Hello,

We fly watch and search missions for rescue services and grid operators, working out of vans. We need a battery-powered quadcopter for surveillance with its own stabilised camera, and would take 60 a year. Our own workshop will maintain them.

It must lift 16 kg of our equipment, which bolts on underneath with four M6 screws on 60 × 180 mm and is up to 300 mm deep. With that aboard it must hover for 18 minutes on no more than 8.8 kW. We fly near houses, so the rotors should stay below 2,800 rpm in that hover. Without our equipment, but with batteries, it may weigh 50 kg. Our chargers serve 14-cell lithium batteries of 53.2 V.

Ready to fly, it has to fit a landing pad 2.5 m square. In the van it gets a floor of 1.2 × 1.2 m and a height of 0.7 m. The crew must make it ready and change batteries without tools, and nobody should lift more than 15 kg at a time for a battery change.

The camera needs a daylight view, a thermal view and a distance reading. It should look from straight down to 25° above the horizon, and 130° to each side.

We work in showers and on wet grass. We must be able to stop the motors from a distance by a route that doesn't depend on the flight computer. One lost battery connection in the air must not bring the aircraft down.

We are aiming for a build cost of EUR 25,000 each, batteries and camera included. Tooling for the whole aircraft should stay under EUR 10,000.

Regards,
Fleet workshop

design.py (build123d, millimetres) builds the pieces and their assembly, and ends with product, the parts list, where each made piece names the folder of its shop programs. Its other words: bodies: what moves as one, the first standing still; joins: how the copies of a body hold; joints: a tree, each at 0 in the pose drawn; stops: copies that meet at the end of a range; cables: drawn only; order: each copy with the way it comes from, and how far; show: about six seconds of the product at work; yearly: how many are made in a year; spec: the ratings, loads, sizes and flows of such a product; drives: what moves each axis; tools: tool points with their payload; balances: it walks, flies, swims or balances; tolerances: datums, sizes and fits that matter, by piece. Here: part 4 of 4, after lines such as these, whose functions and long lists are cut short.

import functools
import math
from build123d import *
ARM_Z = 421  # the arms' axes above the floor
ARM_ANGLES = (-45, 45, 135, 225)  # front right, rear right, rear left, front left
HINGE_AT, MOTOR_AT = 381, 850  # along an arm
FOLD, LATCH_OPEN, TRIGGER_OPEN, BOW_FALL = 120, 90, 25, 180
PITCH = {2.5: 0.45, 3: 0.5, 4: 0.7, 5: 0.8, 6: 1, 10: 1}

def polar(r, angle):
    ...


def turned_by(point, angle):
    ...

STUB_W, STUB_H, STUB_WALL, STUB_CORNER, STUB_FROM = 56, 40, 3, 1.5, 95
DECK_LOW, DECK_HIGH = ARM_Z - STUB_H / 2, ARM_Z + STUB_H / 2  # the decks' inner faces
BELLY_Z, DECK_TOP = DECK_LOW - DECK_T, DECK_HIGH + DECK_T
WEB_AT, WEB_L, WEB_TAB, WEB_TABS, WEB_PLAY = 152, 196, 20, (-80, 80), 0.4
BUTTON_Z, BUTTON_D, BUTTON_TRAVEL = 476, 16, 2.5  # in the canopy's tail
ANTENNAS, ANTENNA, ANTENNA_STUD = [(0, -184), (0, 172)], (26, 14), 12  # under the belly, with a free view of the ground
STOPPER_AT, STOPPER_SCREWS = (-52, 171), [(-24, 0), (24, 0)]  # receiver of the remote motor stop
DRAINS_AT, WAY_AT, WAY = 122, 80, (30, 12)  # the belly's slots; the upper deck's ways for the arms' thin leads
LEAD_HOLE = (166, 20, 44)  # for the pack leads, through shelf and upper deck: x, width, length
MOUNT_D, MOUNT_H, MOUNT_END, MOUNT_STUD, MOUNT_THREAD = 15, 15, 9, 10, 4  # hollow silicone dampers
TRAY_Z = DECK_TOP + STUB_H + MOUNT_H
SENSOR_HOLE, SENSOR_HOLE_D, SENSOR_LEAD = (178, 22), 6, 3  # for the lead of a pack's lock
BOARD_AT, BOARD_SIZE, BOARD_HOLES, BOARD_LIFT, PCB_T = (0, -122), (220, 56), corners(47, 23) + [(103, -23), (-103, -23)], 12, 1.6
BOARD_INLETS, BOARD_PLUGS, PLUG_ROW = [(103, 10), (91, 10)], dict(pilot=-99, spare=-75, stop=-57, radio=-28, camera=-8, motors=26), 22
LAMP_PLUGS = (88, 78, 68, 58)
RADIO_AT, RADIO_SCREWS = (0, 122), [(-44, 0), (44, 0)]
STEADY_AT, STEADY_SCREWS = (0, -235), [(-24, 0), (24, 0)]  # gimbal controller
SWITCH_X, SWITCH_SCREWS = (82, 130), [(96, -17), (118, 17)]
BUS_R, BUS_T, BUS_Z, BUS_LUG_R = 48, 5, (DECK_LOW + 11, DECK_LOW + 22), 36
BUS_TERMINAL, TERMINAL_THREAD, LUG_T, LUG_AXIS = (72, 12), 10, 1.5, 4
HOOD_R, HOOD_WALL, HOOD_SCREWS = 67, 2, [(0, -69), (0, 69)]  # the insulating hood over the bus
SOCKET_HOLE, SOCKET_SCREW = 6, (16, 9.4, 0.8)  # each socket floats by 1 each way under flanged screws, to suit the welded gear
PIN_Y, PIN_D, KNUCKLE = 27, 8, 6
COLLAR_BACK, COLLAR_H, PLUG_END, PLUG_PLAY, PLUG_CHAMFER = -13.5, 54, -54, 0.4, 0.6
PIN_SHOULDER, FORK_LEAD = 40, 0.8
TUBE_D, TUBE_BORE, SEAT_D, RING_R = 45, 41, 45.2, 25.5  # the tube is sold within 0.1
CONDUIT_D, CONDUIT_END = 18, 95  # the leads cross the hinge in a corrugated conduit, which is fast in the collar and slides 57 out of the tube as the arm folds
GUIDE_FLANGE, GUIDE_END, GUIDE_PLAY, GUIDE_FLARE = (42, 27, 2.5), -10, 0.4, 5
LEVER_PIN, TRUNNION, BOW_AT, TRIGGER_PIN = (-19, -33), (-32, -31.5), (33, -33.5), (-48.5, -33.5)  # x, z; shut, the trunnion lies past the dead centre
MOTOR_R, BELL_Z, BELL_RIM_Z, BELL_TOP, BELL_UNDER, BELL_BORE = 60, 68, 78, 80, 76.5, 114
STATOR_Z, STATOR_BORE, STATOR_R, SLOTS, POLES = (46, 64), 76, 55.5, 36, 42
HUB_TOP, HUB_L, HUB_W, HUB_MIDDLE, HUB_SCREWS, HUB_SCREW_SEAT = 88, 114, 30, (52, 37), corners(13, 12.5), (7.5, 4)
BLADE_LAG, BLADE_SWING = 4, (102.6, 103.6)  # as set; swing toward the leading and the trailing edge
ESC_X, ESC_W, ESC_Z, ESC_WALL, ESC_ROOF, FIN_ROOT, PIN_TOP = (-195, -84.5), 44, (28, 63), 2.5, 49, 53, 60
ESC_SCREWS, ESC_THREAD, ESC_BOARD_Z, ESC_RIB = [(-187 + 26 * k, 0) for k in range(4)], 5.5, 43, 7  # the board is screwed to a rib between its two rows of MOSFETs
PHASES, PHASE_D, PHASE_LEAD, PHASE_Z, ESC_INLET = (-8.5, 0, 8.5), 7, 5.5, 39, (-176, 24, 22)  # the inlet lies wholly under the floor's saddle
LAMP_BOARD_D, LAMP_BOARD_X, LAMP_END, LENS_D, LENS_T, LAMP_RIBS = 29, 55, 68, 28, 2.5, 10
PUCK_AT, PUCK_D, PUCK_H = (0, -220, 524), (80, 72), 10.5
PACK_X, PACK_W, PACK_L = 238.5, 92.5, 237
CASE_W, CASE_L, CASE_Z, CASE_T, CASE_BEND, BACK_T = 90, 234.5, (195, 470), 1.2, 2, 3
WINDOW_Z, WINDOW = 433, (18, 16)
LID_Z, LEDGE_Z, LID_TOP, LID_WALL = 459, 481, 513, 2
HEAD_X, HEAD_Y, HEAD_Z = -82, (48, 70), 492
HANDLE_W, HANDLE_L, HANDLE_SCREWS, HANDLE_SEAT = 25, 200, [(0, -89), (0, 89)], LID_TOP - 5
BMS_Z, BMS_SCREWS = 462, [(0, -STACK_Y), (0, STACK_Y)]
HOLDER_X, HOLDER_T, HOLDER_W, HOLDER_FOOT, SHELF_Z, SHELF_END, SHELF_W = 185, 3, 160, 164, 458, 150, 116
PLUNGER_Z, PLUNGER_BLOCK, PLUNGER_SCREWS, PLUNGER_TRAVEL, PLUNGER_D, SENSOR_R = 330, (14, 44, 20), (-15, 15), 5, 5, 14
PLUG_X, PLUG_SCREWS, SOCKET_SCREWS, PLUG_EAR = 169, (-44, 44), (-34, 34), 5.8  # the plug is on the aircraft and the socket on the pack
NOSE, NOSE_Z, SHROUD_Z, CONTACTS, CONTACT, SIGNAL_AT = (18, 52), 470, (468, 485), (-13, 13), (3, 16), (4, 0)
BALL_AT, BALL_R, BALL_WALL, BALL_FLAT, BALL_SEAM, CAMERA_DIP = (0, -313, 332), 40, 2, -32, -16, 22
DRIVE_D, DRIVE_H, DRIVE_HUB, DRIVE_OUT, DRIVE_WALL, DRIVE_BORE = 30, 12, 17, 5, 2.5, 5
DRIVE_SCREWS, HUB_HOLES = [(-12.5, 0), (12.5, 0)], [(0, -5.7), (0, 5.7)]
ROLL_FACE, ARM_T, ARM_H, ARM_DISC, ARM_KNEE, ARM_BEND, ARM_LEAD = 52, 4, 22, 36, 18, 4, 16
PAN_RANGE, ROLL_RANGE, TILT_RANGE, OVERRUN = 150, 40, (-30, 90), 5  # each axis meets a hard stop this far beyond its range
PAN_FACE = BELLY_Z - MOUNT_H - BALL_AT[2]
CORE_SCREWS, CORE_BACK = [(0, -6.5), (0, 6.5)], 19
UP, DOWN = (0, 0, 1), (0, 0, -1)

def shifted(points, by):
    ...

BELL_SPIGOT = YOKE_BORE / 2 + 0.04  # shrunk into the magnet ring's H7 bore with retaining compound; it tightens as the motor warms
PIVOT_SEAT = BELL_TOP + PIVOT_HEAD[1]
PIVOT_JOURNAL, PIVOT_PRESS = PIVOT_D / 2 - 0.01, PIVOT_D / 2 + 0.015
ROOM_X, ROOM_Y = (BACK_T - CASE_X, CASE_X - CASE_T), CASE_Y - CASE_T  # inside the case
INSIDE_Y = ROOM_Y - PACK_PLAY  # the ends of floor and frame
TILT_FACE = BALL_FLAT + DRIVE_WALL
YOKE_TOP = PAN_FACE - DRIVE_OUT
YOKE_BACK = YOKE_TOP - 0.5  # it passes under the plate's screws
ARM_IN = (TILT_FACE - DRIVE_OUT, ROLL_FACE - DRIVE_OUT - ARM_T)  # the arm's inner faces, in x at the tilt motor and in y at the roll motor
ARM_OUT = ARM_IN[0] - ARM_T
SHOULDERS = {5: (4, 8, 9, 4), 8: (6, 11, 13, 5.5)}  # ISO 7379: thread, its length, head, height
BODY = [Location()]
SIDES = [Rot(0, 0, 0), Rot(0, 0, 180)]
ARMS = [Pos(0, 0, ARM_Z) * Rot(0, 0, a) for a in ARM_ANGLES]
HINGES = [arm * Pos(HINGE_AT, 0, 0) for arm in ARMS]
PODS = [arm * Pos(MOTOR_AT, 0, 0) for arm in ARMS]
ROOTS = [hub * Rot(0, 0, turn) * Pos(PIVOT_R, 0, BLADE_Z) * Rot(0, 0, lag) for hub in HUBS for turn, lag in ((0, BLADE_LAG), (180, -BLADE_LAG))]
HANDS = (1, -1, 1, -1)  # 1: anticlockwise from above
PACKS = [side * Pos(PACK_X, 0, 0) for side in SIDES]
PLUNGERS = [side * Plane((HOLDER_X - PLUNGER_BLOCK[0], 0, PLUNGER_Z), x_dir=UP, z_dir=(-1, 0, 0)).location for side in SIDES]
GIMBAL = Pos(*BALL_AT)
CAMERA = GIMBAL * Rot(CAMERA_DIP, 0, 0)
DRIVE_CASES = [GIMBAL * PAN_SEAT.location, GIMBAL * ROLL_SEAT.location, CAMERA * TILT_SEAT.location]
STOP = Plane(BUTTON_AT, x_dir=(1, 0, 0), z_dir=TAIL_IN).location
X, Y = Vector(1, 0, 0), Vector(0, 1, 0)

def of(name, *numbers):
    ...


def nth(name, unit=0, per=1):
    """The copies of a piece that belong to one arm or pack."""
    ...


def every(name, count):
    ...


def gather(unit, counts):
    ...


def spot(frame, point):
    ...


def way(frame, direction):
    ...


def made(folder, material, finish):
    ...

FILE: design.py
def thread(d, start, end, male=False, pitch=None):
    return {"male": male, "d": d, "pitch": pitch or PITCH[d], "from": list(start), "to": list(end)}


def unit(name, material, finish, grams, *threads):
    return {"bought": name, "material": material, "finish": finish, "grams": grams, **({"threads": list(threads)} if threads else {})}


def shoulder_unit(d, length, finish, grams):
    size, thread_l = SHOULDERS[d][:2]
    return unit(f"shoulder screw {d} x {length}, M{size}, 12.9", "alloy steel 12.9", finish, grams, thread(size, (0, 0, -length), (0, 0, -length - thread_l), True))


def blade_name(i, k):
    return f"Propeller blade {'CCW' if HANDS[i] > 0 else 'CW'}-{i // 2 * 2 + k + 1}"


BLACK, ANODISED, NYLON, WHITE, SHEET = "#232323 paint", "#232323 anodised", "#242424 plastic", "#f2f2f2 plastic", "#e4e4e6 anodised"
AL6061, AL7075, AL5052 = "aluminium 6061-T6", "aluminium 7075-T6", "aluminium 5052-H32"
MOTOR = "brushless outrunner kit 111 x 18, 36 slots, 42 poles, 95 rpm/V, 53 V, sensorless, 13 N m peak"
GIMBAL_MOTOR = "hollow-shaft brushless gimbal motor 30 x 12 with bearings and magnetic encoder, 12 V, 0.04 N m"
PROPELLER = "folding propeller blades 41 inch, carbon-filled nylon, solid roots 12 thick with moulded-in bushes for 10 mm pins, sold in balanced pairs, 4000 rpm"
BUTTON = "latching motor stop button 16 mm with two opening contacts, stainless, IP65, 3 A"
PLUNGER = "index plunger M10x1, pin 5, travel 5, no rest position, with position sensor and lead"
LATCH = "latch-type toggle clamp with M6 U-bolt, catch plate and sprung safety trigger (12 N), stainless, 6 kN holding force"
SCREWS = {
    "ISO7380 M2.5x6": ["Drive screw", "Drive hub screw", "Core screw"], "ISO7380 M2.5x8": ["Arm screw"], "ISO4762 M3x8": ["Pan stop screw"], "ISO7380 M3x6": ["Belly screw", "Hatch screw", "Unit screw", "Board screw", "ESC board screw"], "ISO7380 M3x10": ["Controller screw"], "ISO7380 M3x16": ["Shoe screw"],
    "ISO7380 M4x6": ["Tray screw", "Mount screw, thread lock"], "ISO7380 M4x8": ["Canopy screw"], "ISO7380 M4x10": ["Switch screw"], "ISO7380 M4x12": ["Post screw, thread lock", "Block screw, thread lock", "Handle screw", "Latch screw, thread lock", "Catch screw, thread lock"],
    "ISO7380 M4x16": ["Pod tray screw"], "ISO7380 M4x25": ["Leg bolt"], "ISO7380 M4x35": ["Saddle bolt"], "ISO7380 M5x8": ["Lug screw"], "ISO7380 M5x12": ["Holder screw, thread lock"], "ISO7380 M5x55": ["Stub bolt"],
    "ISO7380 M6x12": ["Retainer screw, thread lock"], "ISO7380 M6x16": ["Bus screw"], "ISO10642 M5x14": ["Pivot screw, thread lock"],
    "ISO4762 M3x20": ["Clamp screw", "Cover screw"], "ISO4762 M4x10": ["Collar screw, thread lock", "Cross screw"], "ISO4762 M4x12": ["Hub screw, thread lock"],
    "ISO4762 M4x30": ["Sleeve bolt"], "ISO4762 M5x12": ["Motor screw, thread lock"], "ISO4762 M5x16": ["Fork screw"], "TAPPING 2.2x6.5": ["Case screw"],
    "TAPPING 2.9x9.5": ["Lamp screw", "Puck screw", "Pack board screw", "Plug screw", "Hood screw"], "TAPPING 2.9x16": ["Strap screw", "Lid screw"]}

PIECES = {
    "Lower deck": made("lower_deck", AL6061, ANODISED), "Upper deck": made("upper_deck", AL6061, ANODISED), "Web": made("web", AL6061, ANODISED), "Post": made("post", AL6061, "#b02020 anodised"),
    "Holder post": made("holder_post", AL6061, ANODISED), "Stub": made("stub", AL6061, ANODISED), "Nut plate": made("nut_plate", AL7075, "aluminium"), "Leg socket": made("leg_socket", AL7075, ANODISED),
    "Skid": made("skid", AL6061, BLACK), "Cross tube": made("cross_tube", AL6061, BLACK), "Side brace": made("side_brace", AL6061, BLACK), "Belly cover": made("belly_cover", "ASA", NYLON),
    "Payload spacer": made("payload_spacer", AL6061, ANODISED),
    "Crush sleeve": made("crush_sleeve", AL6061, "aluminium"), "Pivot pin": made("pivot_pin", "stainless steel 420", "stainless steel"),
    "Bus plate": made("bus_plate", "copper", "tin"), "Tray": made("tray", AL6061, ANODISED), "Avionics board": made("avionics_board", "FR4", "green plastic"), "Pack holder": made("pack_holder", AL5052, ANODISED),
    "Plunger block": made("plunger_block", AL6061, ANODISED), "Canopy": made("canopy", "ASA", NYLON), "Top panel": made("top_panel", "PA12", "#1a1a1a plastic"), "Canopy lug": made("canopy_lug", "PA12", NYLON),
    "Side niche": made("niche", "PA12", NYLON), "Puck gasket": made("puck_gasket", "rubber EPDM", "black rubber"),
    "Antenna puck": made("puck", "PA12", NYLON), "Hinge collar": made("collar", AL7075, ANODISED), "Hinge sleeve": made("sleeve", AL7075, ANODISED),
    "Bus spacer": made("bus_spacer", "PA12", NYLON), "Bus hood": made("bus_hood", "PA12", NYLON), "Brace saddle": made("saddle", "PA12", WHITE), "Floor pad": made("floor_pad", "foam", "#cfcfd2 plastic"),
    "Tube insert": made("tube_insert", AL6061, ANODISED), "Motor mount": made("motor_mount", AL6061, ANODISED), "Pod tray": made("pod_tray", "PA12", NYLON), "Lamp cap": made("lamp_cap", "PA12", NYLON),
    "Lamp board": made("lamp_board", "FR4", "white plastic"), "Smoked lens": made("lamp_lens", "acrylic", "#3a3a3c plastic"), "Red lens": made("lamp_lens", "acrylic", "#5e1d18 plastic"),
    "ESC case": made("esc_case", AL6061, ANODISED), "ESC floor": made("esc_floor", "PA12", NYLON), "ESC strap": made("esc_strap", "PA12", NYLON), "Lead cover": made("lead_cover", "PA12", NYLON),
    "Motor base": made("motor_base", AL6061, ANODISED), "Outer spacer": made("outer_spacer", AL7075, "aluminium"), "Inner spacer": made("inner_spacer", AL7075, "aluminium"),
    "Rotor shaft": made("shaft", "alloy steel 42CrMo4", "zinc steel"), "Bell": made("bell", AL6061, ANODISED), "Propeller hub": made("hub", AL7075, ANODISED), "Hub cap": made("hub_cap", AL7075, ANODISED),
    "Pack case": made("pack_case", AL5052, SHEET), "Pack back": made("pack_back", AL5052, SHEET), "Pack floor": made("pack_floor", "PA12", "#b4b4b6 plastic"), "Pack foot": made("pack_foot", "rubber EPDM", "black rubber"),
    "End strip": made("end_strip", "PA12", "#c4c4c6 plastic"), "Cell pad": made("cell_pad", "foam", "#cfcfd2 plastic"), "Pack frame": made("pack_frame", "PA12", "#b4b4b6 plastic"), "Pack window": made("pack_window", "PA12", "#d4d4d6 plastic"), "Pack lid": made("pack_lid", "PA12", WHITE),
    "Pack shoe": made("pack_shoe", "PA12", "#2a2c38 plastic"), "Gimbal plate": made("gimbal_plate", AL7075, ANODISED), "Plate pad": made("plate_pad", "PA12", NYLON),
    "Pan yoke": made("pan_yoke", "PA12", NYLON), "Roll cover": made("roll_cover", "PA12", NYLON), "Roll arm": made("roll_arm", AL5052, ANODISED), "Tilt cover": made("tilt_cover", "PA12", NYLON),
    "Belly hatch": made("belly_hatch", "ASA", NYLON), "Lead guide": made("lead_guide", "PA12", NYLON), "Root insert": made("root_insert", AL6061, ANODISED), "Pack strike": made("pack_strike", AL6061, SHEET),
    "Ball heat sink cap": made("ball_cap", AL6061, "#303030 anodised"), "Ball rear shell": made("ball_rear", "PA12", "#303030 plastic"), "Ball front shell": made("ball_front", "PA12", "#303030 plastic"),
    **{name: {"bought": size, "finish": "blackened steel"} for size, names in SCREWS.items() for name in names},
    "Stub nut": {"bought": "ISO7040 M5"}, "Leg nut": {"bought": "ISO10511 M4", "finish": "blackened steel"}, "Sleeve nut": {"bought": "ISO10511 M4"}, "Saddle nut": {"bought": "ISO10511 M4"},
    "Controller nut": {"bought": "ISO10511 M3"}, "Shelf nut": {"bought": "ISO10511 M4"}, "Mount nut": {"bought": "ISO10511 M4"},
    "Hardpoint": {"bought": "CLINCH M6"}, "Lug insert": {"bought": "INSERT M4x6"},
    "Socket screw, thread lock": unit("flanged button head screw ISO 7380-2 M4x16, 10.9", "alloy steel 10.9", "blackened steel", 2, thread(4, (0, 0, 0), (0, 0, -SOCKET_SCREW[0]), True)),
    "Disc spring": unit("disc spring DIN 2093 C, 20 x 10.2 x 0.5, 1.15 high when free, stainless 1.4310, 234 N", "stainless spring steel", "stainless steel", 0.91),
    "Bearing outer ring": {"bought": "BEARING 6002"}, "Bearing inner ring": {"bought": "BEARING 6002"},  # sealed on both sides, 2RS
    "Lug washer": unit("spring lock washer M5, DIN 127 B, 5.1 x 9.2 x 1.2", "zinc steel", "zinc steel", 0.36), "Bus washer": unit("spring lock washer M6, DIN 127 B, 6.1 x 11.8 x 1.6", "zinc steel", "zinc steel", 0.86),
    "Circlip": {**unit("bore circlip DIN 472 32 x 1.2, groove 33.7 x 1.3", "spring steel", "blackened steel", 2.3), "flexible": True},
    "Retainer": unit("large washer ISO 7093 M6, 6.4 x 18 x 1.6", "stainless steel", "stainless steel", 2.8),
    "Hinge pin": shoulder_unit(PIN_D, PIN_SHOULDER, "blackened steel", 23),
    "Shelf screw": unit("zinc-plated shoulder screw, shoulder 5 x 6, thread M4 x 8, head 9 x 4", "alloy steel 12.9", "zinc steel", 3.3, thread(4, (0, 0, -6), (0, 0, -6 - SHOULDERS[5][1]), True)),
    **{name: unit(LATCH, "stainless steel 304", "stainless steel", grams) for name, grams in (("Latch base", 48), ("Latch lever", 38), ("Latch trigger", 8), ("Latch U-bolt", 65), ("Latch catch", 23))},
    "Lever grip": unit(LATCH, "PVC", "#0c0c0c plastic", 4),
    "Hinge bush": unit("wrapped PTFE-lined bush 8 x 10 x 8, oversize as sold", "mild steel strip with sintered bronze and PTFE lining", "zinc steel", 1.7),
    # 240 blades of each hand a year pay for no moulds and no fatigue tests: they are a propeller maker's stock size
    **{f"Propeller blade {hand}": unit(PROPELLER, "carbon-filled nylon", "#4b4b4b plastic", 160) for hand in ("CCW", "CW")}, "Blade bush": unit(PROPELLER, "phosphor bronze", "bronze", 3.5),
    "Blade washer": unit("steel-backed thrust washer 10.5 x 28 x 1.5, lined with sintered bronze and PTFE, 250 MPa", "stainless steel", "blackened steel", 6),  # the lining faces the blade
    "Thermal pad": unit("soft silicone thermal gap pad 88 x 11 x 1, 6 W/mK, adhesive on one side", "silicone", "#8c96a8 plastic", 3),
    "Pack handle": unit("sliding strap handle 200 x 25, steel-cored PVC strap in two end caps, M4, 400 N", "PVC", WHITE, 40, *[thread(4, (x, y, LID_TOP), (x, y, LID_TOP + 8)) for x, y in HANDLE_SCREWS]),
    "Arm tube": unit("carbon fibre tube 45 x 41 x 490, within 0.1, cut, chamfered and drilled", "carbon fibre", "#2e2e30 plastic", 205),
    "Stator core": unit(MOTOR, "electrical steel", "#2c3430 paint", 440), "Stator winding": unit(MOTOR, "copper", "#38221a paint", 210), "Magnet ring": unit(MOTOR, "steel", "#232323 paint", 235),
    "ESC board": unit("field-oriented speed controller board 14S 53 V, 120 A lasting, 150 A peak, CAN, potted", "FR4", "green plastic", 85),
    "Pack switch": unit("solid-state pack switch 80 V 300 A with fuse, precharge, current sensor, two stop inputs, an arming interlock and unswitched 5 A tap", "aluminium", "#34343a paint", 130,
                        *[thread(4, (x, y, 0), (x, y, 9)) for x, y in SWITCH_SCREWS],
                        *[thread(6, (BUS_TERMINAL[0], s * BUS_TERMINAL[1], z - DECK_LOW), (BUS_TERMINAL[0], s * BUS_TERMINAL[1], z - DECK_LOW - TERMINAL_THREAD)) for s, z in zip((-1, 1), BUS_Z)]),
    "Phase grommet": unit("silicone grommet for a 7 hole in a 2.5 wall, bore 5.6", "silicone", "black rubber", 0.1),
    "Sensor grommet": unit("silicone grommet for a 6 hole in a 3 wall, bore 3.1", "silicone", "black rubber", 0.1),
    "Cable lug": unit("tinned copper cable lug 10 mm2, M5", "copper", "zinc steel", 5),
    "Safety button": unit(BUTTON, "stainless steel 304", "stainless steel", 13.7, thread(BUTTON_D, (0, 0, 0), (0, 0, 15), True, 1)), "Button cap": unit(BUTTON, "stainless steel 304", "stainless steel", 2.3),
    "Button nut": unit("panel nut M16x1, 18 across flats", "brass", "zinc steel", 2.4, thread(BUTTON_D, (0, 0, 0), (0, 0, 3), False, 1)),
    **{name: unit(f"hollow silicone damping ball 15 x 15 with bonded M4 stud and nut, 30 Shore A, {rate} N/mm", "silicone", "black rubber", 3.5,
                  thread(4, (0, 0, 0), (0, 0, -MOUNT_STUD), True), thread(4, (0, 0, MOUNT_H), (0, 0, MOUNT_H - MOUNT_THREAD))) for name, rate in (("Tray damper", 0.3), ("Camera damper", 0.6))},
    "Link antenna": unit("low-profile stud antenna 26 x 14, M12x1, 868 MHz and 2.4 GHz, two coaxial leads, IP67", "plastic", NYLON, 14, thread(ANTENNA_STUD, (0, 0, 0), (0, 0, 10), True, 1)),
    "Antenna nut": unit("panel nut M12x1, 15 across flats", "brass", "zinc steel", 2, thread(ANTENNA_STUD, (0, 0, 0), (0, 0, 3), False, 1)),
    "Remote stop receiver": unit("flight termination receiver 868 MHz with hand-held stop and arming transmitter, two separate latching relay outputs, 5 V 0.3 W", "plastic", "#b02020 plastic", 20),
    "Pack button": unit("membrane power button with four-LED charge gauge 12.6 x 10.6, IP67, with lead", "PET", "#e8e8ea plastic", 0.5),
    "Standoff": unit("hexagon standoff M3 x 12, male-female, brass", "brass", "brass", 2.2, thread(3, (0, 0, 0), (0, 0, -6), True), thread(3, (0, 0, BOARD_LIFT), (0, 0, 2))),
    "Flight controller": unit("flight controller with two inertial units and barometer, CAN, two redundant supply inputs, 5 V 3 W", "plastic", "#d8641c plastic", 85),
    "Radio": unit("data and video radio 2.4 GHz with two antenna sockets, 12 V 8 W", "plastic", "#50545c plastic", 75),
    "Gimbal controller": unit("three-axis gimbal controller 12 V 2 W, with a separate motor supply input limited to 3 A", "plastic", "#50545c plastic", 22),
    "Satellite receiver": unit("satellite receiver with patch antenna and compass, CAN, 5 V 0.5 W", "FR4", "green plastic", 18),
    "Pack socket": unit("battery socket 80 V 250 A with recessed finger-proof contacts and four signal ways, keyed, with leads", "PA66", NYLON, 55),
    "Pack plug": unit("floating shrouded battery plug 80 V 250 A with four signal pins, keyed, with leads", "PA66", NYLON, 70),
    "Plunger body": unit(PLUNGER, "zinc steel", "blackened steel", 10, thread(10, (0, 0, -1), (0, 0, -17), True)), "Plunger pin": unit(PLUNGER, "steel pin, blackened, with a pa6 knob", "black plastic", 10),
    "Pouch cell": unit("lithium polymer pouch cell 3.8 V 30 Ah, 10.6 x 108 x 240", "lithium polymer", "#c6c6ca paint", 700),
    "Battery management board": unit("battery management board 14S 250 A with copper link bars, fuse, output switch, plug interlock, protection, balancing, thermistors and CAN", "FR4", "green plastic", 300),
    "Gimbal motor case": unit(GIMBAL_MOTOR, "aluminium", BLACK, 26, *[thread(2.5, (x, y, 0), (x, y, 5)) for x, y in DRIVE_SCREWS]),
    "Gimbal motor hub": unit(GIMBAL_MOTOR, "aluminium", BLACK, 12, *[thread(2.5, (x, y, -DRIVE_OUT), (x, y, -0.05)) for x, y in HUB_HOLES]),
    "Camera core": unit("camera core with daylight camera, thermal camera, rangefinder and inertial unit, 12 V 4 W", "aluminium", "#18181a paint", 110, *[thread(2.5, (x, CORE_BACK, z), (x, CORE_BACK - 5, z)) for x, z in CORE_SCREWS]),
    "Thermal window": unit("coated germanium window 19 x 1.5", "glass", "#263c66 plastic", 2.3), "Camera window": unit("coated glass window 19 x 1.5", "glass", "#3c3c40 plastic", 1.1),
}

ARM_COPIES = {"Hinge sleeve": 1, "Hinge bush": 2, "Sleeve bolt": 6, "Sleeve nut": 6, "Latch catch": 1, "Catch screw, thread lock": 2, "Arm tube": 1, "Tube insert": 1, "Root insert": 1, "Motor mount": 1, "Clamp screw": 4, "Cross screw": 4,
              "Pod tray": 1, "Pod tray screw": 2, "Lamp cap": 1, "Lamp screw": 2, "Lamp board": 1, "ESC case": 1, "Phase grommet": 3, "ESC board": 1, "Thermal pad": 2, "ESC board screw": 4, "ESC floor": 1, "ESC strap": 1, "Strap screw": 4, "Lead cover": 1,
              "Cover screw": 2, "Motor base": 1, "Motor screw, thread lock": 4, "Stator core": 1, "Stator winding": 1, "Bearing outer ring": 2, "Outer spacer": 1, "Circlip": 1}
LATCH_COPIES = {"Latch lever": 1, "Lever grip": 1}
ROTOR_COPIES = {"Rotor shaft": 1, "Bearing inner ring": 2, "Inner spacer": 1, "Retainer": 1, "Retainer screw, thread lock": 1, "Bell": 1, "Magnet ring": 1, "Propeller hub": 1, "Hub cap": 1, "Hub screw, thread lock": 4, "Pivot screw, thread lock": 2,
                "Pivot pin": 2, "Blade washer": 4, "Disc spring": 4}
PACK_COPIES = {"Pack case": 1, "Pack back": 1, "Pack strike": 1, "End strip": 2, "Pack floor": 1, "Pack foot": 1, "Pouch cell": 14, "Cell pad": 2, "Floor pad": 1, "Pack frame": 1, "Case screw": 12, "Pack window": 2, "Pack button": 2, "Battery management board": 1, "Pack board screw": 2,
               "Pack lid": 1, "Lid screw": 4, "Pack handle": 1, "Handle screw": 2, "Pack socket": 1, "Plug screw": 2, "Pack shoe": 2, "Shoe screw": 8}
LENS_COPIES = of("Smoked lens", 1, 2) + of("Red lens", 1, 2)
BODIES, JOINTS, STOPS, DRIVES, STOWED = {"frame": ["Lower deck-1"]}, [], [], [], {}
JOINS = [[nut, "Lower deck-1", "press"] for nut in every("Hardpoint", 4)]  # self-clinching: the sheet flows into their undercut
JOINS += [[spacer, "Lower deck-1", "glue"] for spacer in every("Payload spacer", 4)]  # the payload's screws clamp them
JOINS += [[insert, lug, "press"] for insert, lug in zip(every("Lug insert", 6), every("Canopy lug", 6))]  # knurled, and set in hot
JOINS += [[lug, "Canopy-1", "glue"] for lug in every("Canopy lug", 6)] + [[web, "Lower deck-1", "glue"] for web in every("Web", 4)]
JOINS += [[f"Skid-{a}", tube, "weld"] for a, tube in ((1, "Cross tube-1"), (2, "Cross tube-1"), (1, "Cross tube-2"), (2, "Cross tube-2"), (1, "Side brace-1"), (2, "Side brace-2"))]  # TIG; the welded gear is solution-treated and aged as one
# the two gimbal covers and the ball's front shell sit on a bead of silicone, which is cut for service
JOINS += [[a, b, "glue"] for a, b in [("Top panel-1", "Canopy-1"), ("Side niche-1", "Canopy-1"), ("Side niche-2", "Canopy-1"), ("Satellite receiver-1", "Antenna puck-1"), ("Plate pad-1", "Gimbal plate-1"), ("Roll cover-1", "Pan yoke-1"), ("Tilt cover-1", "Roll arm-1"),
                                      ("Ball heat sink cap-1", "Ball rear shell-1"), ("Ball front shell-1", "Ball rear shell-1"), *[(w, "Ball front shell-1") for w in ["Thermal window-1", *every("Camera window", 2)]]]]

for i, (hinge, pod) in enumerate(zip(HINGES, PODS)):
    n = i + 1
    arm, latch, trigger, bow, rotor = (f"{name} {n}" for name in ("arm", "latch", "trigger", "U-bolt", "rotor"))
    BODIES |= {arm: gather(i, ARM_COPIES) + [LENS_COPIES[i]], latch: gather(i, LATCH_COPIES), trigger: [f"Latch trigger-{n}"], bow: [f"Latch U-bolt-{n}"], rotor: gather(i, ROTOR_COPIES)}
    folded = {f"blade {n}a": 90 - BLADE_LAG, f"blade {n}b": BLADE_LAG - 90}
    STOWED |= folded
    across = way(hinge, -Y)
    JOINTS += [  # the latch holds an arm open; folded, it is tied with the strap packed with the aircraft, which is left out
        {"name": f"fold {n}", "type": "hinge", "on": "frame", "moves": arm, "at": spot(hinge, (0, PIN_Y, 0)), "axis": UP, "range": [0, FOLD], "after": {**folded, trigger: TRIGGER_OPEN, latch: LATCH_OPEN, bow: -BOW_FALL},
         "holds_by": [f"Latch U-bolt-{n}", f"Latch catch-{n}"]},
        {"name": latch, "type": "hinge", "on": "frame", "moves": latch, "at": spot(hinge, (LEVER_PIN[0], 0, LEVER_PIN[1])), "axis": across, "range": [0, LATCH_OPEN], "after": {trigger: TRIGGER_OPEN, bow: -BOW_FALL},
         "holds_by": [f"Latch trigger-{n}", f"Latch base-{n}"]},
        {"name": trigger, "type": "hinge", "on": latch, "moves": trigger, "at": spot(hinge, (TRIGGER_PIN[0], 0, TRIGGER_PIN[1])), "axis": way(hinge, Y), "range": [0, TRIGGER_OPEN]},
        {"name": bow, "type": "hinge", "on": latch, "moves": bow, "at": spot(hinge, (TRUNNION[0], 0, TRUNNION[1])), "axis": across, "slack": True},  # it swings freely on its trunnion, and hangs clear once it is off the catch
        {"name": rotor, "type": "hinge", "on": arm, "moves": rotor, "at": spot(pod, (0, 0, STATOR_Z[0])), "axis": UP}]
    STOPS += [{"joint": f"fold {n}", "at": at, "between": [f"Hinge sleeve-{n}", f"Hinge collar-{n}"]} for at in (0, FOLD)]
    STOPS.append({"joint": latch, "at": 0, "between": [f"Latch lever-{n}", f"Latch base-{n}"]})
    DRIVES.append({"joint": rotor, "by": [f"Stator core-{n}", f"Magnet ring-{n}"], "rated": 7.5, "peak": 13, "speed": 24000})  # hover takes 5.6 N m empty and 7.5 with the payload
    for k, lag in enumerate((BLADE_LAG, -BLADE_LAG)):
        name, m = f"blade {n}{'ab'[k]}", 2 * i + k + 1
        back, ahead = BLADE_SWING[::-HANDS[i]]
        BODIES[name] = [blade_name(i, k), f"Blade bush-{m}"]
        JOINTS.append({"name": name, "type": "hinge", "on": rotor, "moves": name, "at": spot(ROOTS[m - 1], (0, 0, 0)), "axis": UP, "range": [-back - lag, ahead - lag], "holds_by": [f"Blade washer-{2 * m}", blade_name(i, k)]})
        JOINS += [[f"Hinge bush-{m}", f"Hinge sleeve-{n}", "press"], [f"Pivot pin-{m}", f"Propeller hub-{n}", "press"]]
    JOINS += [[f"{a}-{n}", f"{b}-{n}", how] for a, b, how in [
        ("Hinge collar", "Stub", "glue"), ("Nut plate", "Stub", "glue"), ("Lever grip", "Latch lever", "glue"), ("Arm tube", "Hinge sleeve", "clamp"), ("Arm tube", "Motor mount", "clamp"), ("Lamp board", "Lamp cap", "glue"),
        ("ESC strap", "Arm tube", "clamp"), ("Stator core", "Motor base", "glue"), ("Magnet ring", "Bell", "press"),
        ("Lead guide", "Hinge collar", "glue"), ("Root insert", "Arm tube", "glue"), ("Tube insert", "Arm tube", "glue"), ("ESC floor", "Arm tube", "glue")]]  # the floor's saddle is bedded in sealant round the inlet
    JOINS += [[pad, f"ESC case-{n}", "glue"] for pad in nth("Thermal pad", i, 2)]
    JOINS.append([LENS_COPIES[i], f"Lamp cap-{n}", "glue"])

for i, side in enumerate(SIDES):
    n = i + 1
    BODIES |= {f"plunger {n}": [f"Plunger pin-{n}"], f"pack {n}": gather(i, PACK_COPIES)}
    JOINTS += [{"name": f"plunger {n}", "type": "slide", "on": "frame", "moves": f"plunger {n}", "at": spot(PLUNGERS[i], (0, 0, 0)), "axis": way(side, -X), "range": [0, PLUNGER_TRAVEL]},
               {"name": f"pack {n}", "type": "slide", "on": "frame", "moves": f"pack {n}", "at": spot(side, (HOLDER_X, 0, PLUNGER_Z)), "axis": UP, "range": [0, SHELF_Z - CASE_Z[0]], "comes_out": True,
                "after": {f"plunger {n}": PLUNGER_TRAVEL}, "holds_by": [f"Plunger pin-{n}", f"Pack strike-{n}"]}]
    STOPS.append({"joint": f"pack {n}", "at": 0, "between": [f"Pack floor-{n}", f"Side brace-{n}"]})
    JOINS += [[f"Pack back-{n}", f"Pack case-{n}", "weld"], [f"Pack strike-{n}", f"Pack back-{n}", "weld"], [f"Pack foot-{n}", f"Pack floor-{n}", "glue"], [f"Floor pad-{n}", f"Pack floor-{n}", "glue"], *[[w, f"Pack frame-{n}", "glue"] for w in nth("Pack window", i, 2) + nth("Pack button", i, 2)]]
    JOINS += [[strip, f"Pack case-{n}", "glue"] for strip in nth("End strip", i, 2)]
    for half in (0, 1):
        stack = [nth("Cell pad", i, 2)[0], *nth("Pouch cell", 2 * i + half, 7), nth("Cell pad", i, 2)[1]]
        JOINS += [[a, b, "glue"] for a, b in zip(stack, stack[1:])]
    JOINS += [[cell, f"Battery management board-{n}", "weld"] for cell in nth("Pouch cell", i, 14)]  # tab to link bar, by laser

BODIES["stop button"] = ["Button cap-1"]
JOINTS.append({"name": "stop button", "type": "slide", "on": "frame", "moves": "stop button", "at": spot(STOP, (0, 0, 0)), "axis": way(STOP, UP), "range": [0, BUTTON_TRAVEL]})

BODIES |= {"pan": ["Gimbal motor hub-1", "Pan yoke-1", "Roll cover-1", "Gimbal motor case-2", *of("Drive hub screw", 1, 2), *of("Drive screw", 3, 4)],
           "roll": ["Gimbal motor hub-2", "Roll arm-1", "Tilt cover-1", "Gimbal motor hub-3", *every("Arm screw", 4)],
           "camera": ["Gimbal motor case-3", "Ball rear shell-1", "Ball heat sink cap-1", "Ball front shell-1", "Camera core-1", "Thermal window-1", *every("Camera window", 2), *every("Core screw", 2), *of("Drive screw", 5, 6)]}
JOINTS += [{"name": "pan", "type": "hinge", "on": "frame", "moves": "pan", "at": spot(DRIVE_CASES[0], (0, 0, 0)), "axis": UP, "range": [-PAN_RANGE, PAN_RANGE]},
           {"name": "roll", "type": "hinge", "on": "pan", "moves": "roll", "at": spot(DRIVE_CASES[1], (0, 0, 0)), "axis": [0, 1, 0], "range": [-ROLL_RANGE, ROLL_RANGE]},
           {"name": "tilt", "type": "hinge", "on": "roll", "moves": "camera", "at": spot(DRIVE_CASES[2], (0, 0, 0)), "axis": [1, 0, 0], "range": [dip - CAMERA_DIP for dip in TILT_RANGE]}]
DRIVES += [{"joint": joint, "by": [f"Gimbal motor case-{n}", f"Gimbal motor hub-{n}"][::1 if n < 3 else -1], "rated": 0.04, "peak": 0.1, "speed": 60} for n, joint in enumerate(("pan", "roll", "tilt"), 1)]


def put(copies, direction=UP, travel=60, frame=BODY[0], **more):
    return {"put": [copies] if isinstance(copies, str) else copies, "from": way(frame, direction), "travel": travel, **more}


def group(name, first, *steps):
    return {"group": name, "steps": [{"put": [first] if isinstance(first, str) else first}, *steps]}


def arm_steps(i):
    """Builds one arm with its motor, and pins it to its collar. Its clamps are drawn tight in a jig that holds the motor's axis parallel to the hinge pin."""
    n, pod = i + 1, PODS[i]

    def fit(name, direction, travel=40, per=1, only=slice(None), **more):
        return put(nth(name, i, per)[only], direction, travel, pod, **more)

    def fit_group(name, direction, travel):
        return put(f"@{name} {n}", direction, travel, pod)

    first, second = slice(0, 1), slice(1, 2)
    bearings = [[f"Bearing outer ring-{m}", f"Bearing inner ring-{m}"] for m in (2 * n - 1, 2 * n)]
    return [
        group(f"collar {n}", f"Hinge collar-{n}", fit("Lead guide", -X, 60)), fit_group("collar", X, 70), fit("Collar screw, thread lock", UP, per=2), fit("Fork screw", DOWN),
        group(f"motor {n}", f"Motor base-{n}", put(bearings[0]), fit("Outer spacer", UP), fit("Inner spacer", UP), put(bearings[1]), fit("Circlip", UP),
              put([f"Stator core-{n}", f"Stator winding-{n}"]), fit("Rotor shaft", UP), fit("Retainer", DOWN), fit("Retainer screw, thread lock", DOWN)),
        group(f"bell {n}", f"Bell-{n}", fit("Magnet ring", DOWN)),
        group(f"lamp {n}", f"Lamp cap-{n}", fit("Lamp board", -X), put(LENS_COPIES[i], X, 20, pod)),
        group(f"controller {n}", f"ESC case-{n}", fit("Phase grommet", X, 15, 3), fit("Thermal pad", DOWN, per=2), fit("ESC board", DOWN), fit("ESC board screw", DOWN, per=4), fit("ESC floor", DOWN)),
        group(f"arm {n}", f"Arm tube-{n}", fit("Tube insert", X, 60), fit("Root insert", -X, 60), fit("Motor mount", X, 130), fit("Cross screw", Y, per=4, only=slice(0, 2)), fit("Cross screw", -Y, per=4, only=slice(2, 4)),
              fit("Clamp screw", UP, per=4), fit("Pod tray", DOWN), fit("Pod tray screw", DOWN, per=2), fit_group("lamp", X, 40), fit("Lamp screw", Y, per=2, only=first), fit("Lamp screw", -Y, per=2, only=second),
              fit_group("controller", UP, 40), fit("ESC strap", DOWN, 60), fit("Strap screw", UP, per=4), fit_group("motor", UP, 40), fit("Motor screw, thread lock", UP, 60, 4), fit("Lead cover", UP), fit("Cover screw", UP, per=2),
              fit("Hinge sleeve", -X, 90), fit("Hinge bush", UP, per=2, only=first), fit("Hinge bush", DOWN, per=2, only=second),
              fit("Latch catch", DOWN), fit("Catch screw, thread lock", DOWN, per=2), fit("Sleeve bolt", UP, per=6), fit("Sleeve nut", DOWN, per=6)),
        put([f"{name}-{n}" for name in ("Latch base", "Latch lever", "Lever grip", "Latch trigger", "Latch U-bolt")], DOWN), fit("Latch screw, thread lock", DOWN, 80, 4),
        put(f"@arm {n}", X, 70, pod, aside={f"Latch U-bolt-{n}": [0, 0, -15]}), fit("Hinge pin", DOWN, 60)]  # the U-bolt hangs down until the arm is pinned


def propeller_steps(i):
    n = i + 1
    washers, bushes, springs = nth("Blade washer", i, 4), nth("Blade bush", i, 2), nth("Disc spring", i, 4)
    return [group(f"propeller {n}", f"Propeller hub-{n}", put(nth("Pivot pin", i, 2), DOWN), put(washers[::2]), *[put([blade_name(i, k), bushes[k]]) for k in (0, 1)], put(washers[1::2]), put(springs[::2]), put(springs[1::2]),
                  put(f"Hub cap-{n}"), put(nth("Pivot screw, thread lock", i, 2))),
            put(f"@bell {n}"), put(f"@propeller {n}"), put(nth("Hub screw, thread lock", i, 4))]


def holder_steps(i):
    n, side = i + 1, SIDES[i]
    return [group(f"holder {n}", f"Pack holder-{n}", put(f"Plunger block-{n}", -X, 30, side), put(nth("Block screw, thread lock", i, 2), X, 30, side), put([f"Plunger body-{n}", f"Plunger pin-{n}"], -X, 40, side),
                  put(f"Pack plug-{n}"), put(nth("Shelf screw", i, 2)), put(nth("Shelf nut", i, 2), DOWN, 20)),
            {"put": [f"@holder {n}"], "path": [spot(side, (3, 0, 0)), spot(side, (0, 0, 35)), spot(side, (80, 0, 0))]},
            put(nth("Brace saddle", i, 2), DOWN), put(nth("Saddle bolt", i, 4), -X, 50, side), put(nth("Saddle nut", i, 4), X, 20, side), put(nth("Holder screw, thread lock", i, 4), X, 30, side)]


def pack_steps(i):
    n, side = i + 1, SIDES[i]
    pads, screws, windows, buttons = nth("Cell pad", i, 2), nth("Case screw", i, 12), nth("Pack window", i, 2), nth("Pack button", i, 2)
    return [group(f"cells {n}", pads[0], *[put(of("Pouch cell", 14 * i + k, 14 * i + k + 7), X, 30, side) for k in range(1, 8)], put(pads[1], X, 30, side)),
            group(f"lid {n}", f"Pack lid-{n}", put(f"Pack handle-{n}"), put(nth("Handle screw", i, 2), DOWN, 70), put(f"Pack socket-{n}", DOWN), put(nth("Plug screw", i, 2), DOWN)),
            group(f"pack {n}", f"Pack case-{n}", put(f"Pack back-{n}", -X, 30, side), put(f"Pack strike-{n}", -X, 20, side), put(nth("End strip", i, 2), UP, 250), put(f"Pack floor-{n}", DOWN, 60), put(f"Pack foot-{n}", DOWN), put(f"Floor pad-{n}", UP, 280),
                  put(f"@cells {n}", UP, 280), put(f"Pack frame-{n}", UP, 120),
                  put(screws[:6], Y, 20, side), put(screws[6:], -Y, 20, side), put(windows[0], Y, 20, side), put(windows[1], -Y, 20, side),
                  put(buttons[0], Y, 20, side), put(buttons[1], -Y, 20, side), put(f"Battery management board-{n}"), put(nth("Pack board screw", i, 2)),
                  put(f"@lid {n}"), put(nth("Lid screw", i, 4)), put(nth("Pack shoe", i, 2), -X, 30, side), put(nth("Shoe screw", i, 8), -X, 30, side)),
            put(f"@pack {n}", UP, 380, aside={f"Plunger pin-{n}": [v * PLUNGER_TRAVEL for v in way(side, -X)]})]


def bus_steps(k):
    return [put(nth("Bus plate", k)), put(nth("Bus washer", k, 2)), put(nth("Bus screw", k, 2))]


def lug_steps(k, side):
    """The arms' leads are screwed to a bus plate through the hatch on its side."""
    return [put(nth(name, k, 4), side) for name in ("Cable lug", "Lug washer", "Lug screw")]


POST_SCREWS = every("Post screw, thread lock", 28)
ORDER = [
    {"put": ["Lower deck-1"]}, put(every("Hardpoint", 4)), put(every("Payload spacer", 4), DOWN), put(every("Sensor grommet", 2)), put(every("Link antenna", 2), DOWN), put(every("Antenna nut", 2)), put(every("Post", 8) + every("Holder post", 4)), put(POST_SCREWS[:12], DOWN),
    put(every("Pack switch", 2)), put(every("Switch screw", 4), DOWN),
    *bus_steps(0), put("Bus spacer-1"), *bus_steps(1),
    *[group(f"lug {n}", f"Canopy lug-{n}", put(f"Lug insert-{n}", DOWN, 20)) for n in range(1, 7)], *[put(f"@lug {n}") for n in range(1, 7)], put(every("Canopy screw", 6), DOWN),
    put(every("Web", 4)), put(every("Stub", 4)), put(every("Crush sleeve", 16)), put(["Gimbal controller-1", "Remote stop receiver-1"]), put(of("Unit screw", 3, 4, 5, 6)),
    group("upper deck", "Upper deck-1", put(of("Post", 9, 10, 11, 12)), put(POST_SCREWS[24:], DOWN)), put("@upper deck"), put(POST_SCREWS[12:24]), put(every("Stub bolt", 16), DOWN, 70), put(every("Stub nut", 16)),
    *[put(nth("Nut plate", i), X, 160, arm) for i, arm in enumerate(ARMS)],
    put("Radio-1"), put(of("Unit screw", 1, 2)), put(every("Standoff", len(BOARD_HOLES))), put("Avionics board-1"), put(every("Board screw", len(BOARD_HOLES))),
    put("Belly cover-1", DOWN), put(every("Belly screw", 6), DOWN),
    group("landing gear", "Skid-1", put(every("Cross tube", 2), -X), put("Skid-2", -X), put("Side brace-1", DOWN, 200), put("Side brace-2", DOWN, 200), put(every("Leg socket", 4)),
          *[step for i, side in enumerate(SIDES) for step in (put(nth("Leg bolt", i, 2), X, 30, side), put(nth("Leg nut", i, 2), -X, 20, side))]),
    put("@landing gear", DOWN), *[put(screw, DOWN, 30) for screw in every("Socket screw, thread lock", 16)],
    *holder_steps(0), *holder_steps(1),
    group("ball", "Ball rear shell-1", put("Ball heat sink cap-1", Y, 30, CAMERA), {"put": ["Gimbal motor case-3", "Gimbal motor hub-3"], "path": [[6, 0, 0], [round(60 * v, 2) for v in way(CAMERA, -Y)]]}, put(of("Drive screw", 5, 6), -X, 20),
          put("Camera core-1", -Y, 60, CAMERA), put(every("Core screw", 2), Y, 30, CAMERA), put("Ball front shell-1", -Y, 40, CAMERA), put(["Thermal window-1", *every("Camera window", 2)], -Y, 20, CAMERA)),
    group("gimbal", "Gimbal plate-1", put("Plate pad-1"), put(["Gimbal motor case-1", "Gimbal motor hub-1"]), put(of("Drive screw", 1, 2), DOWN), put("Pan stop screw-1"), put(every("Camera damper", 4)), put(every("Mount screw, thread lock", 4), DOWN),
          put("Pan yoke-1", DOWN), put(of("Drive hub screw", 1, 2), DOWN), put(["Gimbal motor case-2", "Gimbal motor hub-2"], Y, 30), put(of("Drive screw", 3, 4), -Y, 20), put("Roll cover-1", Y, 20),
          put("Roll arm-1", -Y, 120), put(of("Arm screw", 1, 2), -Y, 20), put("@ball", X, 120), put(of("Arm screw", 3, 4), -X, 20), put("Tilt cover-1", -X, 20)),
    put("@gimbal", DOWN), put(every("Mount nut", 4)),
    *[step for i in range(4) for step in arm_steps(i)],
    *lug_steps(0, DOWN), *lug_steps(1, UP), put("Bus hood-1", UP, 100), put(every("Hood screw", 2), DOWN), put("Belly hatch-1", DOWN), put(every("Hatch screw", 4), DOWN),
    group("tray", "Tray-1", put("Flight controller-1"), put(every("Controller screw", 2)), put(every("Controller nut", 2), DOWN)), put(every("Tray damper", 4)), put("@tray"), put(every("Tray screw", 4)),
    group("puck", "Antenna puck-1", put("Satellite receiver-1", DOWN)),
    group("canopy", "Canopy-1", put("Top panel-1", DOWN, 180), put(every("Side niche", 2), DOWN, 180), put(["Safety button-1", "Button cap-1"], DOWN, 50, STOP), put("Button nut-1", UP, 40, STOP),
          put("Puck gasket-1"), put("@puck"), put(every("Puck screw", 3), DOWN)),
    put("@canopy", UP, 180),  # it is bonded to its lugs where they stand, and comes off with them from then on
    *[step for i in range(4) for step in propeller_steps(i)], *pack_steps(0), *pack_steps(1)]


BOARD_TOP = DECK_TOP + BOARD_LIFT + PCB_T
COIL_FROM, COIL_R, COIL_PITCH = 120, 14, 60
LAMP_WAYS = [[((80, -74), (-0.6, 1, 0))], [((64, -76), (-0.3, 1, 0)), ((54, 30), Y)], [((40, -92), -X), ((14, -82), (-1, 1, 0)), ((-50, 28), Y)], [((30, -96), -X), ((4, -88), (-1, 0.6, 0)), ((-26, -62), -X)]]  # round the tray's posts


def outlet(x):
    """Where a lead leaves a plug of the avionics board."""
    return (x, BOARD_AT[1] + PLUG_ROW, BOARD_TOP + 6), UP


def inlet(k):
    return (*shifted(BOARD_INLETS, BOARD_AT)[k], BOARD_TOP + 9)


def receiver_socket(x, y):
    return STOPPER_AT[0] + x, STOPPER_AT[1] + y, DECK_LOW + 11


def cable(d, finish, *points):
    return {"d": d, "finish": finish, "through": [[body, spot(frame, at), way(frame, direction)] for body, frame, at, direction in points]}


def arm_cables(i):
    arm, root, pod = f"arm {i + 1}", ARMS[i], PODS[i]

    def across(y, z):
        """From the lead guide over the hinge to the conduit's end."""
        return [*[("frame", root, (HINGE_AT + x, y, z), X) for x in (PLUG_END - 2 * GUIDE_FLANGE[2], GUIDE_END)], *[(arm, root, (HINGE_AT + x, y, z), X) for x in (15, CONDUIT_END)]]

    def along(r, start):
        """Through stub and conduit, then two loose turns in the tube, which give 90 mm as the arm folds."""
        coil = [(arm, root, (HINGE_AT + COIL_FROM + COIL_PITCH * k / 4, *polar(COIL_R, start + 90 * k)), (COIL_PITCH / math.tau, *polar(COIL_R, start + 90 * k + 90))) for k in range(9)]
        return [("frame", root, (150, *polar(r, start)), X), *across(*polar(r, start)), *coil]

    def rising(x, y):
        """Up through the inlet to the speed controller."""
        return [(arm, pod, (x - 22, y, -2), X), (arm, pod, (x, y, TUBE_BORE / 2), UP), (arm, pod, (x, y, ESC_BOARD_Z), UP)]

    conduit = cable(CONDUIT_D, "black plastic", *across(0, 0))
    leads = [cable(6.5, colour, ("frame", root, (BUS_LUG_R + 27, 0, z - ARM_Z), X), ("frame", root, (HOOD_R + 4, 0, z - ARM_Z), X), *along(3.5, start), *rising(ESC_INLET[0] + 3, y))
             for colour, y, z, start in (("black rubber", -3.5, BUS_Z[0] - LUG_AXIS, 270), ("red rubber", 3.5, BUS_Z[1] + BUS_T + LUG_AXIS, 90))]
    s = math.copysign(1, math.cos(math.radians(ARM_ANGLES[i]))), math.copysign(1, math.sin(math.radians(ARM_ANGLES[i])))
    signal = cable(3.5, "grey rubber", ("frame", BODY[0], (24 * s[0], 14 * s[1], TRAY_Z + 12), (s[0], 0, 0)), ("frame", BODY[0], (56 * s[0], 26 * s[1], TRAY_Z - 6), DOWN), ("frame", root, (WAY_AT, -8, STUB_H / 2 + 4), DOWN),
                   ("frame", root, (STUB_FROM, -10, 8), X), *along(5, 180), *rising(ESC_INLET[0] - 5, 0))
    lamp = cable(3, "black rubber", ("frame", BODY[0], *outlet(LAMP_PLUGS[i])), *[("frame", BODY[0], (*at, BOARD_TOP + 26), to) for at, to in LAMP_WAYS[i]], ("frame", root, (WAY_AT, 8, STUB_H / 2 + 4), DOWN),
                 ("frame", root, (STUB_FROM, 11, 8), X), *along(5, 0), (arm, pod, (-196, 12, -4), X), (arm, pod, (-150, 11, -6), X), (arm, pod, (-20, 0, 0), X), (arm, pod, (LAMP_BOARD_X - 6, 0, 0), X))
    phases = [cable(PHASE_LEAD, "black rubber", (arm, pod, (-100, y, ESC_BOARD_Z), (1, 0, -0.6)), (arm, pod, (ESC_X[1] - 3, y, PHASE_Z), X), (arm, pod, (-62, y, PHASE_Z), X), (arm, pod, (-47, y, STATOR_Z[0] - 4.5), (1, 0, 0.7))) for y in PHASES]
    return [*leads, signal, lamp, conduit, *phases]


def pack_cables(i):
    pack, side, at = f"pack {i + 1}", SIDES[i], PACKS[i]
    leads = []
    for colour, y in zip(("black rubber", "red rubber"), CONTACTS):
        leads += [cable(8, colour, ("frame", side, (LEAD_HOLE[0], y, SHELF_Z), DOWN), ("frame", side, (LEAD_HOLE[0], y, DECK_HIGH + 2), DOWN), ("frame", side, (SWITCH_X[1], y, ARM_Z - 6), -X)),
                  cable(3, colour, (pack, at, (-30, y, BMS_Z + 2), UP), (pack, at, (-30, y, HEAD_Z), UP), (pack, at, (-52, y, HEAD_Z + 14), -X), (pack, at, (PLUG_X - PACK_X, y, HEAD_Z), DOWN))]  # flat braid, 3 x 16
    sense = cable(3, "grey rubber", ("frame", side, (106, 0, DECK_LOW + 38), UP), ("frame", side, (80, 0, TRAY_Z - 6), (-0.6, 0, 1)), ("frame", side, (24, 0, TRAY_Z + 12), -X))
    data = [cable(3, "grey rubber", (pack, at, (-26, 0, BMS_Z + 2), UP), (pack, at, (-30, 0, HEAD_Z), UP), (pack, at, (-48, 0, HEAD_Z + 14), -X), (pack, at, (PLUG_X - PACK_X + SIGNAL_AT[0], 0, HEAD_Z), DOWN)),
            cable(3, "grey rubber", ("frame", side, (LEAD_HOLE[0] + 4, 0, SHELF_Z), DOWN), ("frame", side, (LEAD_HOLE[0] + 2, 0, DECK_HIGH + 2), DOWN), ("frame", side, (SWITCH_X[1], 0, ARM_Z), -X))]
    buttons = [cable(0.8, "grey rubber", (pack, at, (0, s * INSIDE_Y, WINDOW_Z), Y * -s), (pack, at, (0, s * (ROOM_Y - 4), WINDOW_Z + 4), UP), (pack, at, (0, s * (ROOM_Y - 4), BMS_Z - 6), UP), (pack, at, (0, s * 98, BMS_Z + 2), (0, -s, -1))) for s in (1, -1)]
    lock = cable(SENSOR_LEAD, "grey rubber", ("frame", PLUNGERS[i], (SENSOR_R, 0, 3.5), X), ("frame", side, (*SENSOR_HOLE, BELLY_Z - 12), UP), ("frame", side, (*SENSOR_HOLE, DECK_LOW), UP),
                 ("frame", side, (WEB_AT + 10, 20, ARM_Z - 6), -X), ("frame", side, (SWITCH_X[1], 20, ARM_Z - 6), -X))
    return [*leads, sense, *data, *buttons, lock]


def gimbal_cables(colour, aside):
    """A bundle of micro-coax from the gimbal controller to each motor in turn, and on to the camera."""
    def run(*points):
        return cable(0.8, colour, *[(body, GIMBAL, at, direction) for body, at, direction in points])

    pan, roll, deck, back = PAN_FACE + DRIVE_H, ROLL_FACE + DRIVE_H, DECK_LOW - BALL_AT[2], STEADY_AT[1] - BALL_AT[1] - 14
    return [run(("frame", (aside, back, deck + 9), UP), ("frame", (aside, back / 2, deck + 26), -Y), ("frame", (aside, 6, deck), DOWN), ("frame", (aside, 6, pan), DOWN)),
            run(("frame", (aside, 0, pan), DOWN), ("pan", (aside, 0, YOKE_TOP), DOWN), ("pan", (aside, 4, BALL_R + 2), Y), ("pan", (aside, 32, BALL_R + 2), Y), ("pan", (aside, 44, YOKE_BACK - 1), Y),
                ("pan", (aside, 62, 34), DOWN), ("pan", (aside, 76, 12), DOWN), ("pan", (aside, roll + 6, 0), -Y), ("pan", (aside, roll, 0), -Y)),
            run(("pan", (0, roll, aside), -Y), ("roll", (0, ARM_IN[1] + 1, aside), -Y), ("roll", (-3, ARM_IN[1] - 1, aside), -X), ("roll", (-15, ARM_IN[1] - 1, aside), -X),
                ("roll", (-26, 32.3, aside), (-1, -1, 0)), ("roll", (ARM_IN[0] + 1, 22, aside), -Y), ("roll", (ARM_IN[0] - 2, ARM_LEAD, aside), -X),
                ("roll", (ARM_OUT - 1.2, 12, aside), -Y), ("roll", (ARM_OUT - 2, 3, aside), -Y), ("roll", (TILT_FACE - DRIVE_OUT, 0, aside), X), ("camera", (TILT_FACE + DRIVE_H, 0, aside), X)),
            run(("camera", (TILT_FACE + DRIVE_H, 6, aside), X), ("camera", (-9, 6, aside), X))]


def frame_cable(d, *points):
    return cable(d, "grey rubber", *[("frame", BODY[0], at, direction) for at, direction in points])


# Supply rails
#   A pack's output is off until it is plugged in and its button is pressed; the same button shuts the aircraft down. Its board reports cells and temperatures by CAN through the plug
#   53.2 V motor bus, 165 A in a loaded hover and 440 A peak: two packs -> sockets and plugs -> 6 AWG -> fused pack switches -> bus plates -> 8 AWG pair -> each speed controller (150 A) -> three 10 AWG phase leads -> stator
#   Precharge tries the bus through a resistor before a switch closes, so a lead that was hurt in folding bars arming. The arms have no fuses of their own: one that blew in flight would drop the aircraft
#   53.2 V taps ahead of both pack switches, 0.8 A and 1.4 A peak: each through a 3 A fuse and a diode on the avionics board, so that either pack alone feeds it; each of its six converters has a fuse of its own
#   12 V, 3.3 A, from the avionics board: the gimbal controller's motor input -> three gimbal motors, 1 A with all at their rating, 2.3 A with one at its peak, and 3 A at the controller's limit
#   12 V, 1 A, from the avionics board, 0.7 A drawn: gimbal controller -> micro-coax through the hollow shafts -> encoders, camera core; and through a 0.5 A fuse the four lamp boards
#   12 V, 1 A, from the avionics board: radio -> coaxial leads -> both antennas
#   5 V, 1 A, twice, from two converters of the avionics board: the flight controller's two inputs -> satellite receiver
#   5 V, 1 A, from a converter of its own: remote stop receiver
#   The board's 5 V outlets are JST GH and its 12 V outlets JST XA: both latch, and neither takes the other's plug
#   Signals: CAN from the flight controller to each speed controller, to both pack switches (current, precharge), on to the packs, and to the receiver; a serial lead to the radio; video and commands between radio and gimbal controller
#   Stop, in two channels that share no lead or contact: each pack switch has one contact of the tail button and one relay of the remote stop receiver. A stop opens both switches and leaves the taps on;
#   a loose lead or contact opens only one, and the other pack carries the landing (165 of its 250 A). The relays latch, so a lost supply or link stops nothing. Releasing a stop closes nothing until the pilot arms from afar
#   Pack locks: each plunger's sensor goes to its pack switch, which cannot be armed until the pin is right out; in flight it only warns
# Every lead ends in a lug or a keyed plug and is tied to the decks and sleeved at their edges; plugs, ties and sleeves are left out
# Rain can get in round the packs and drains through the belly; the bus lies under its hood, and the boards are varnished
CABLES = [
    *[c for i in range(4) for c in arm_cables(i)], *pack_cables(0), *pack_cables(1),
    frame_cable(4, ((106, -16, DECK_LOW + 38), UP), ((100, -70, BOARD_TOP + 34), (-0.2, -1, 0)), (inlet(0), DOWN)),
    frame_cable(4, ((-106, -16, DECK_LOW + 38), UP), ((-88, -90, BOARD_TOP + 34), (0.6, -1, 0)), ((0, -128, BOARD_TOP + 36), X), (inlet(1), DOWN)),
    frame_cable(3, outlet(BOARD_PLUGS["pilot"]), ((-56, -96, TRAY_Z + 6), (1, 0.4, 0.8)), ((-19, -38, TRAY_Z + 19), Y)),
    frame_cable(3, outlet(BOARD_PLUGS["spare"]), ((-30, -94, TRAY_Z + 8), (0.8, 0.6, 0.6)), ((-12, -38, TRAY_Z + 14), Y)),
    frame_cable(3, outlet(BOARD_PLUGS["radio"]), ((4, -80, BOARD_TOP + 32), (0.6, 1, 0)), ((20, -50, BOARD_TOP + 30), Y), ((20, 60, BOARD_TOP + 24), Y), ((20, RADIO_AT[1] - 22, DECK_TOP + 9), Y)),
    frame_cable(3, ((14, 38, TRAY_Z + 14), Y), ((14, 96, TRAY_Z + 8), (0, 1, -0.6)), ((14, RADIO_AT[1] - 16, DECK_TOP + 15), DOWN)),
    frame_cable(3, ((14, -38, TRAY_Z + 14), -Y), ((4, -170, PUCK_AT[2] - 22), -Y), ((0, PUCK_AT[1], PUCK_AT[2] - 4), UP), ((0, PUCK_AT[1], PUCK_AT[2] + 2), UP)),
    *[frame_cable(3, outlet(BOARD_PLUGS[plug]), ((BOARD_PLUGS[plug] - 4, -122, BOARD_TOP + 24), -Y), ((x + 6, -185, BOARD_TOP + 14), (0, -1, -0.4)), ((x, STEADY_AT[1] + 14, DECK_LOW + 9), DOWN)) for plug, x in (("motors", 14), ("camera", 0))],
    frame_cable(3, ((-14, STEADY_AT[1] + 14, DECK_LOW + 9), UP), ((-22, -170, BOARD_TOP + 28), Y), ((-22, 60, BOARD_TOP + 28), Y), ((-14, RADIO_AT[1] - 16, DECK_TOP + 15), DOWN)),
    frame_cable(3, (receiver_socket(-14, 7), UP), ((-70, 174, DECK_TOP + 10), UP), ((-84, 140, DECK_TOP + 24), (-0.5, -1, 0)), ((-112, 60, DECK_TOP + 24), -Y), ((-118, 16, DECK_LOW + 38), DOWN)),
    frame_cable(3, (receiver_socket(0, 7), UP), ((-48, 174, DECK_TOP + 4), UP), ((-20, 156, DECK_TOP + 14), X), ((56, 150, DECK_TOP + 18), (1, -0.4, 0)), ((112, 60, DECK_TOP + 24), -Y), ((118, 16, DECK_LOW + 38), DOWN)),
    *[frame_cable(3, (spot(STOP, (4 * s, 2.2, 33)), -Y), ((s * 40, 128, BUTTON_Z + 6), X * s), ((s * 96, 70, DECK_TOP + 28), -Y), ((s * 106, 16, DECK_LOW + 38), DOWN)) for s in (1, -1)],
    frame_cable(3, outlet(BOARD_PLUGS["stop"]), ((-66, -86, BOARD_TOP + 22), (-0.5, 1, 0)), ((-74, -30, BOARD_TOP + 16), Y), ((-66, 140, BOARD_TOP + 12), Y), ((-62, 169, DECK_TOP + 2), DOWN), (receiver_socket(-14, -7), DOWN)),
    frame_cable(2, ((*ANTENNAS[0], BELLY_Z + 10), UP), ((-12, -172, BOARD_TOP + 20), (0, 1, 1)), ((-8, -60, BOARD_TOP + 26), Y), ((0, 60, BOARD_TOP + 26), Y), ((0, RADIO_AT[1] - 16, DECK_TOP + 15), DOWN)),
    frame_cable(2, ((*ANTENNAS[1], BELLY_Z + 10), UP), ((22, 172, DECK_TOP + 10), UP), ((20, 152, DECK_TOP + 28), -Y), ((14, RADIO_AT[1] + 16, DECK_TOP + 15), DOWN)),
    frame_cable(2, ((*ANTENNAS[1], BELLY_Z + 10), UP), ((-18, 176, DECK_LOW + 28), -X), (receiver_socket(14, 7), DOWN)),
    *gimbal_cables("red rubber", 0.5), *gimbal_cables("black rubber", -0.5),
]


def unlatching(angle):
    """The levers at an angle, with their U-bolts sliding along the catches' lips."""
    drop = turned_by([a - b for a, b in zip(TRUNNION, LEVER_PIN)], angle)[1] + LEVER_PIN[1]
    rise = [math.degrees(math.asin((BOW_AT[1] - z) / math.dist(TRUNNION, BOW_AT))) for z in (TRUNNION[1], drop)]
    return {name: value for n in (1, 2, 3, 4) for name, value in ((f"latch {n}", angle), (f"U-bolt {n}", round(rise[1] - rise[0] - angle + 0.4, 1)))}


def spinning(turns):
    return {f"rotor {i + 1}": hand * 360 * turns for i, hand in enumerate(HANDS)}

product = {
    "name": "Surveillance quadcopter drone with folding arms, 14S 53.2 V 60 Ah",
    "yearly": 60,
    "pieces": PIECES, "bodies": BODIES, "joins": JOINS, "joints": JOINTS, "stops": STOPS, "drives": DRIVES, "cables": CABLES, "order": ORDER,
    "balances": True,
    "tolerances": {"Bell": {"features": [{"at": [BELL_SPIGOT, 0, (STATOR_Z[1] + BELL_Z) / 2], "size": "js7"}]},  # both stay tight in the largest H7 bore
                   "Pivot pin": {"features": [{"at": [PIVOT_PRESS, 0, (PIVOT_SEAT + HUB_TOP) / 2], "size": "js7"}]}},
    "tools": [{"on": "Lower deck-1", "at": [0, 0, BELLY_Z], "payload_kg": 16}],
    "show": [{"move": {**spinning(2), "tilt": -30}, "seconds": 1, "steady": True},
             {"move": {**spinning(6), "pan": 80, "tilt": 20, "roll": 15}, "seconds": 1.2, "steady": True},
             {"move": {**spinning(11), "pan": -80, "tilt": 50, "roll": -15}, "seconds": 1.5, "steady": True},
             {"move": {**spinning(13), "pan": 0, "tilt": 0, "roll": 0}, "seconds": 1, "steady": True},
             {"move": {**STOWED, **{f"trigger {n}": TRIGGER_OPEN for n in (1, 2, 3, 4)}}, "seconds": 0.6},
             *[{"move": unlatching(LATCH_OPEN * k / 3), "seconds": 0.2, "steady": True} for k in (1, 2, 3)],
             {"move": {f"U-bolt {n}": -BOW_FALL for n in (1, 2, 3, 4)}, "seconds": 0.3},
             {"move": {f"fold {n}": FOLD for n in (1, 2, 3, 4)}, "seconds": 1.2}],
    "spec": {"grams": 44000, "volts": 53.2, "watts": 8800, "run_hours": 0.3, "use": "aircraft, outdoor", "rpm": 2800},
}
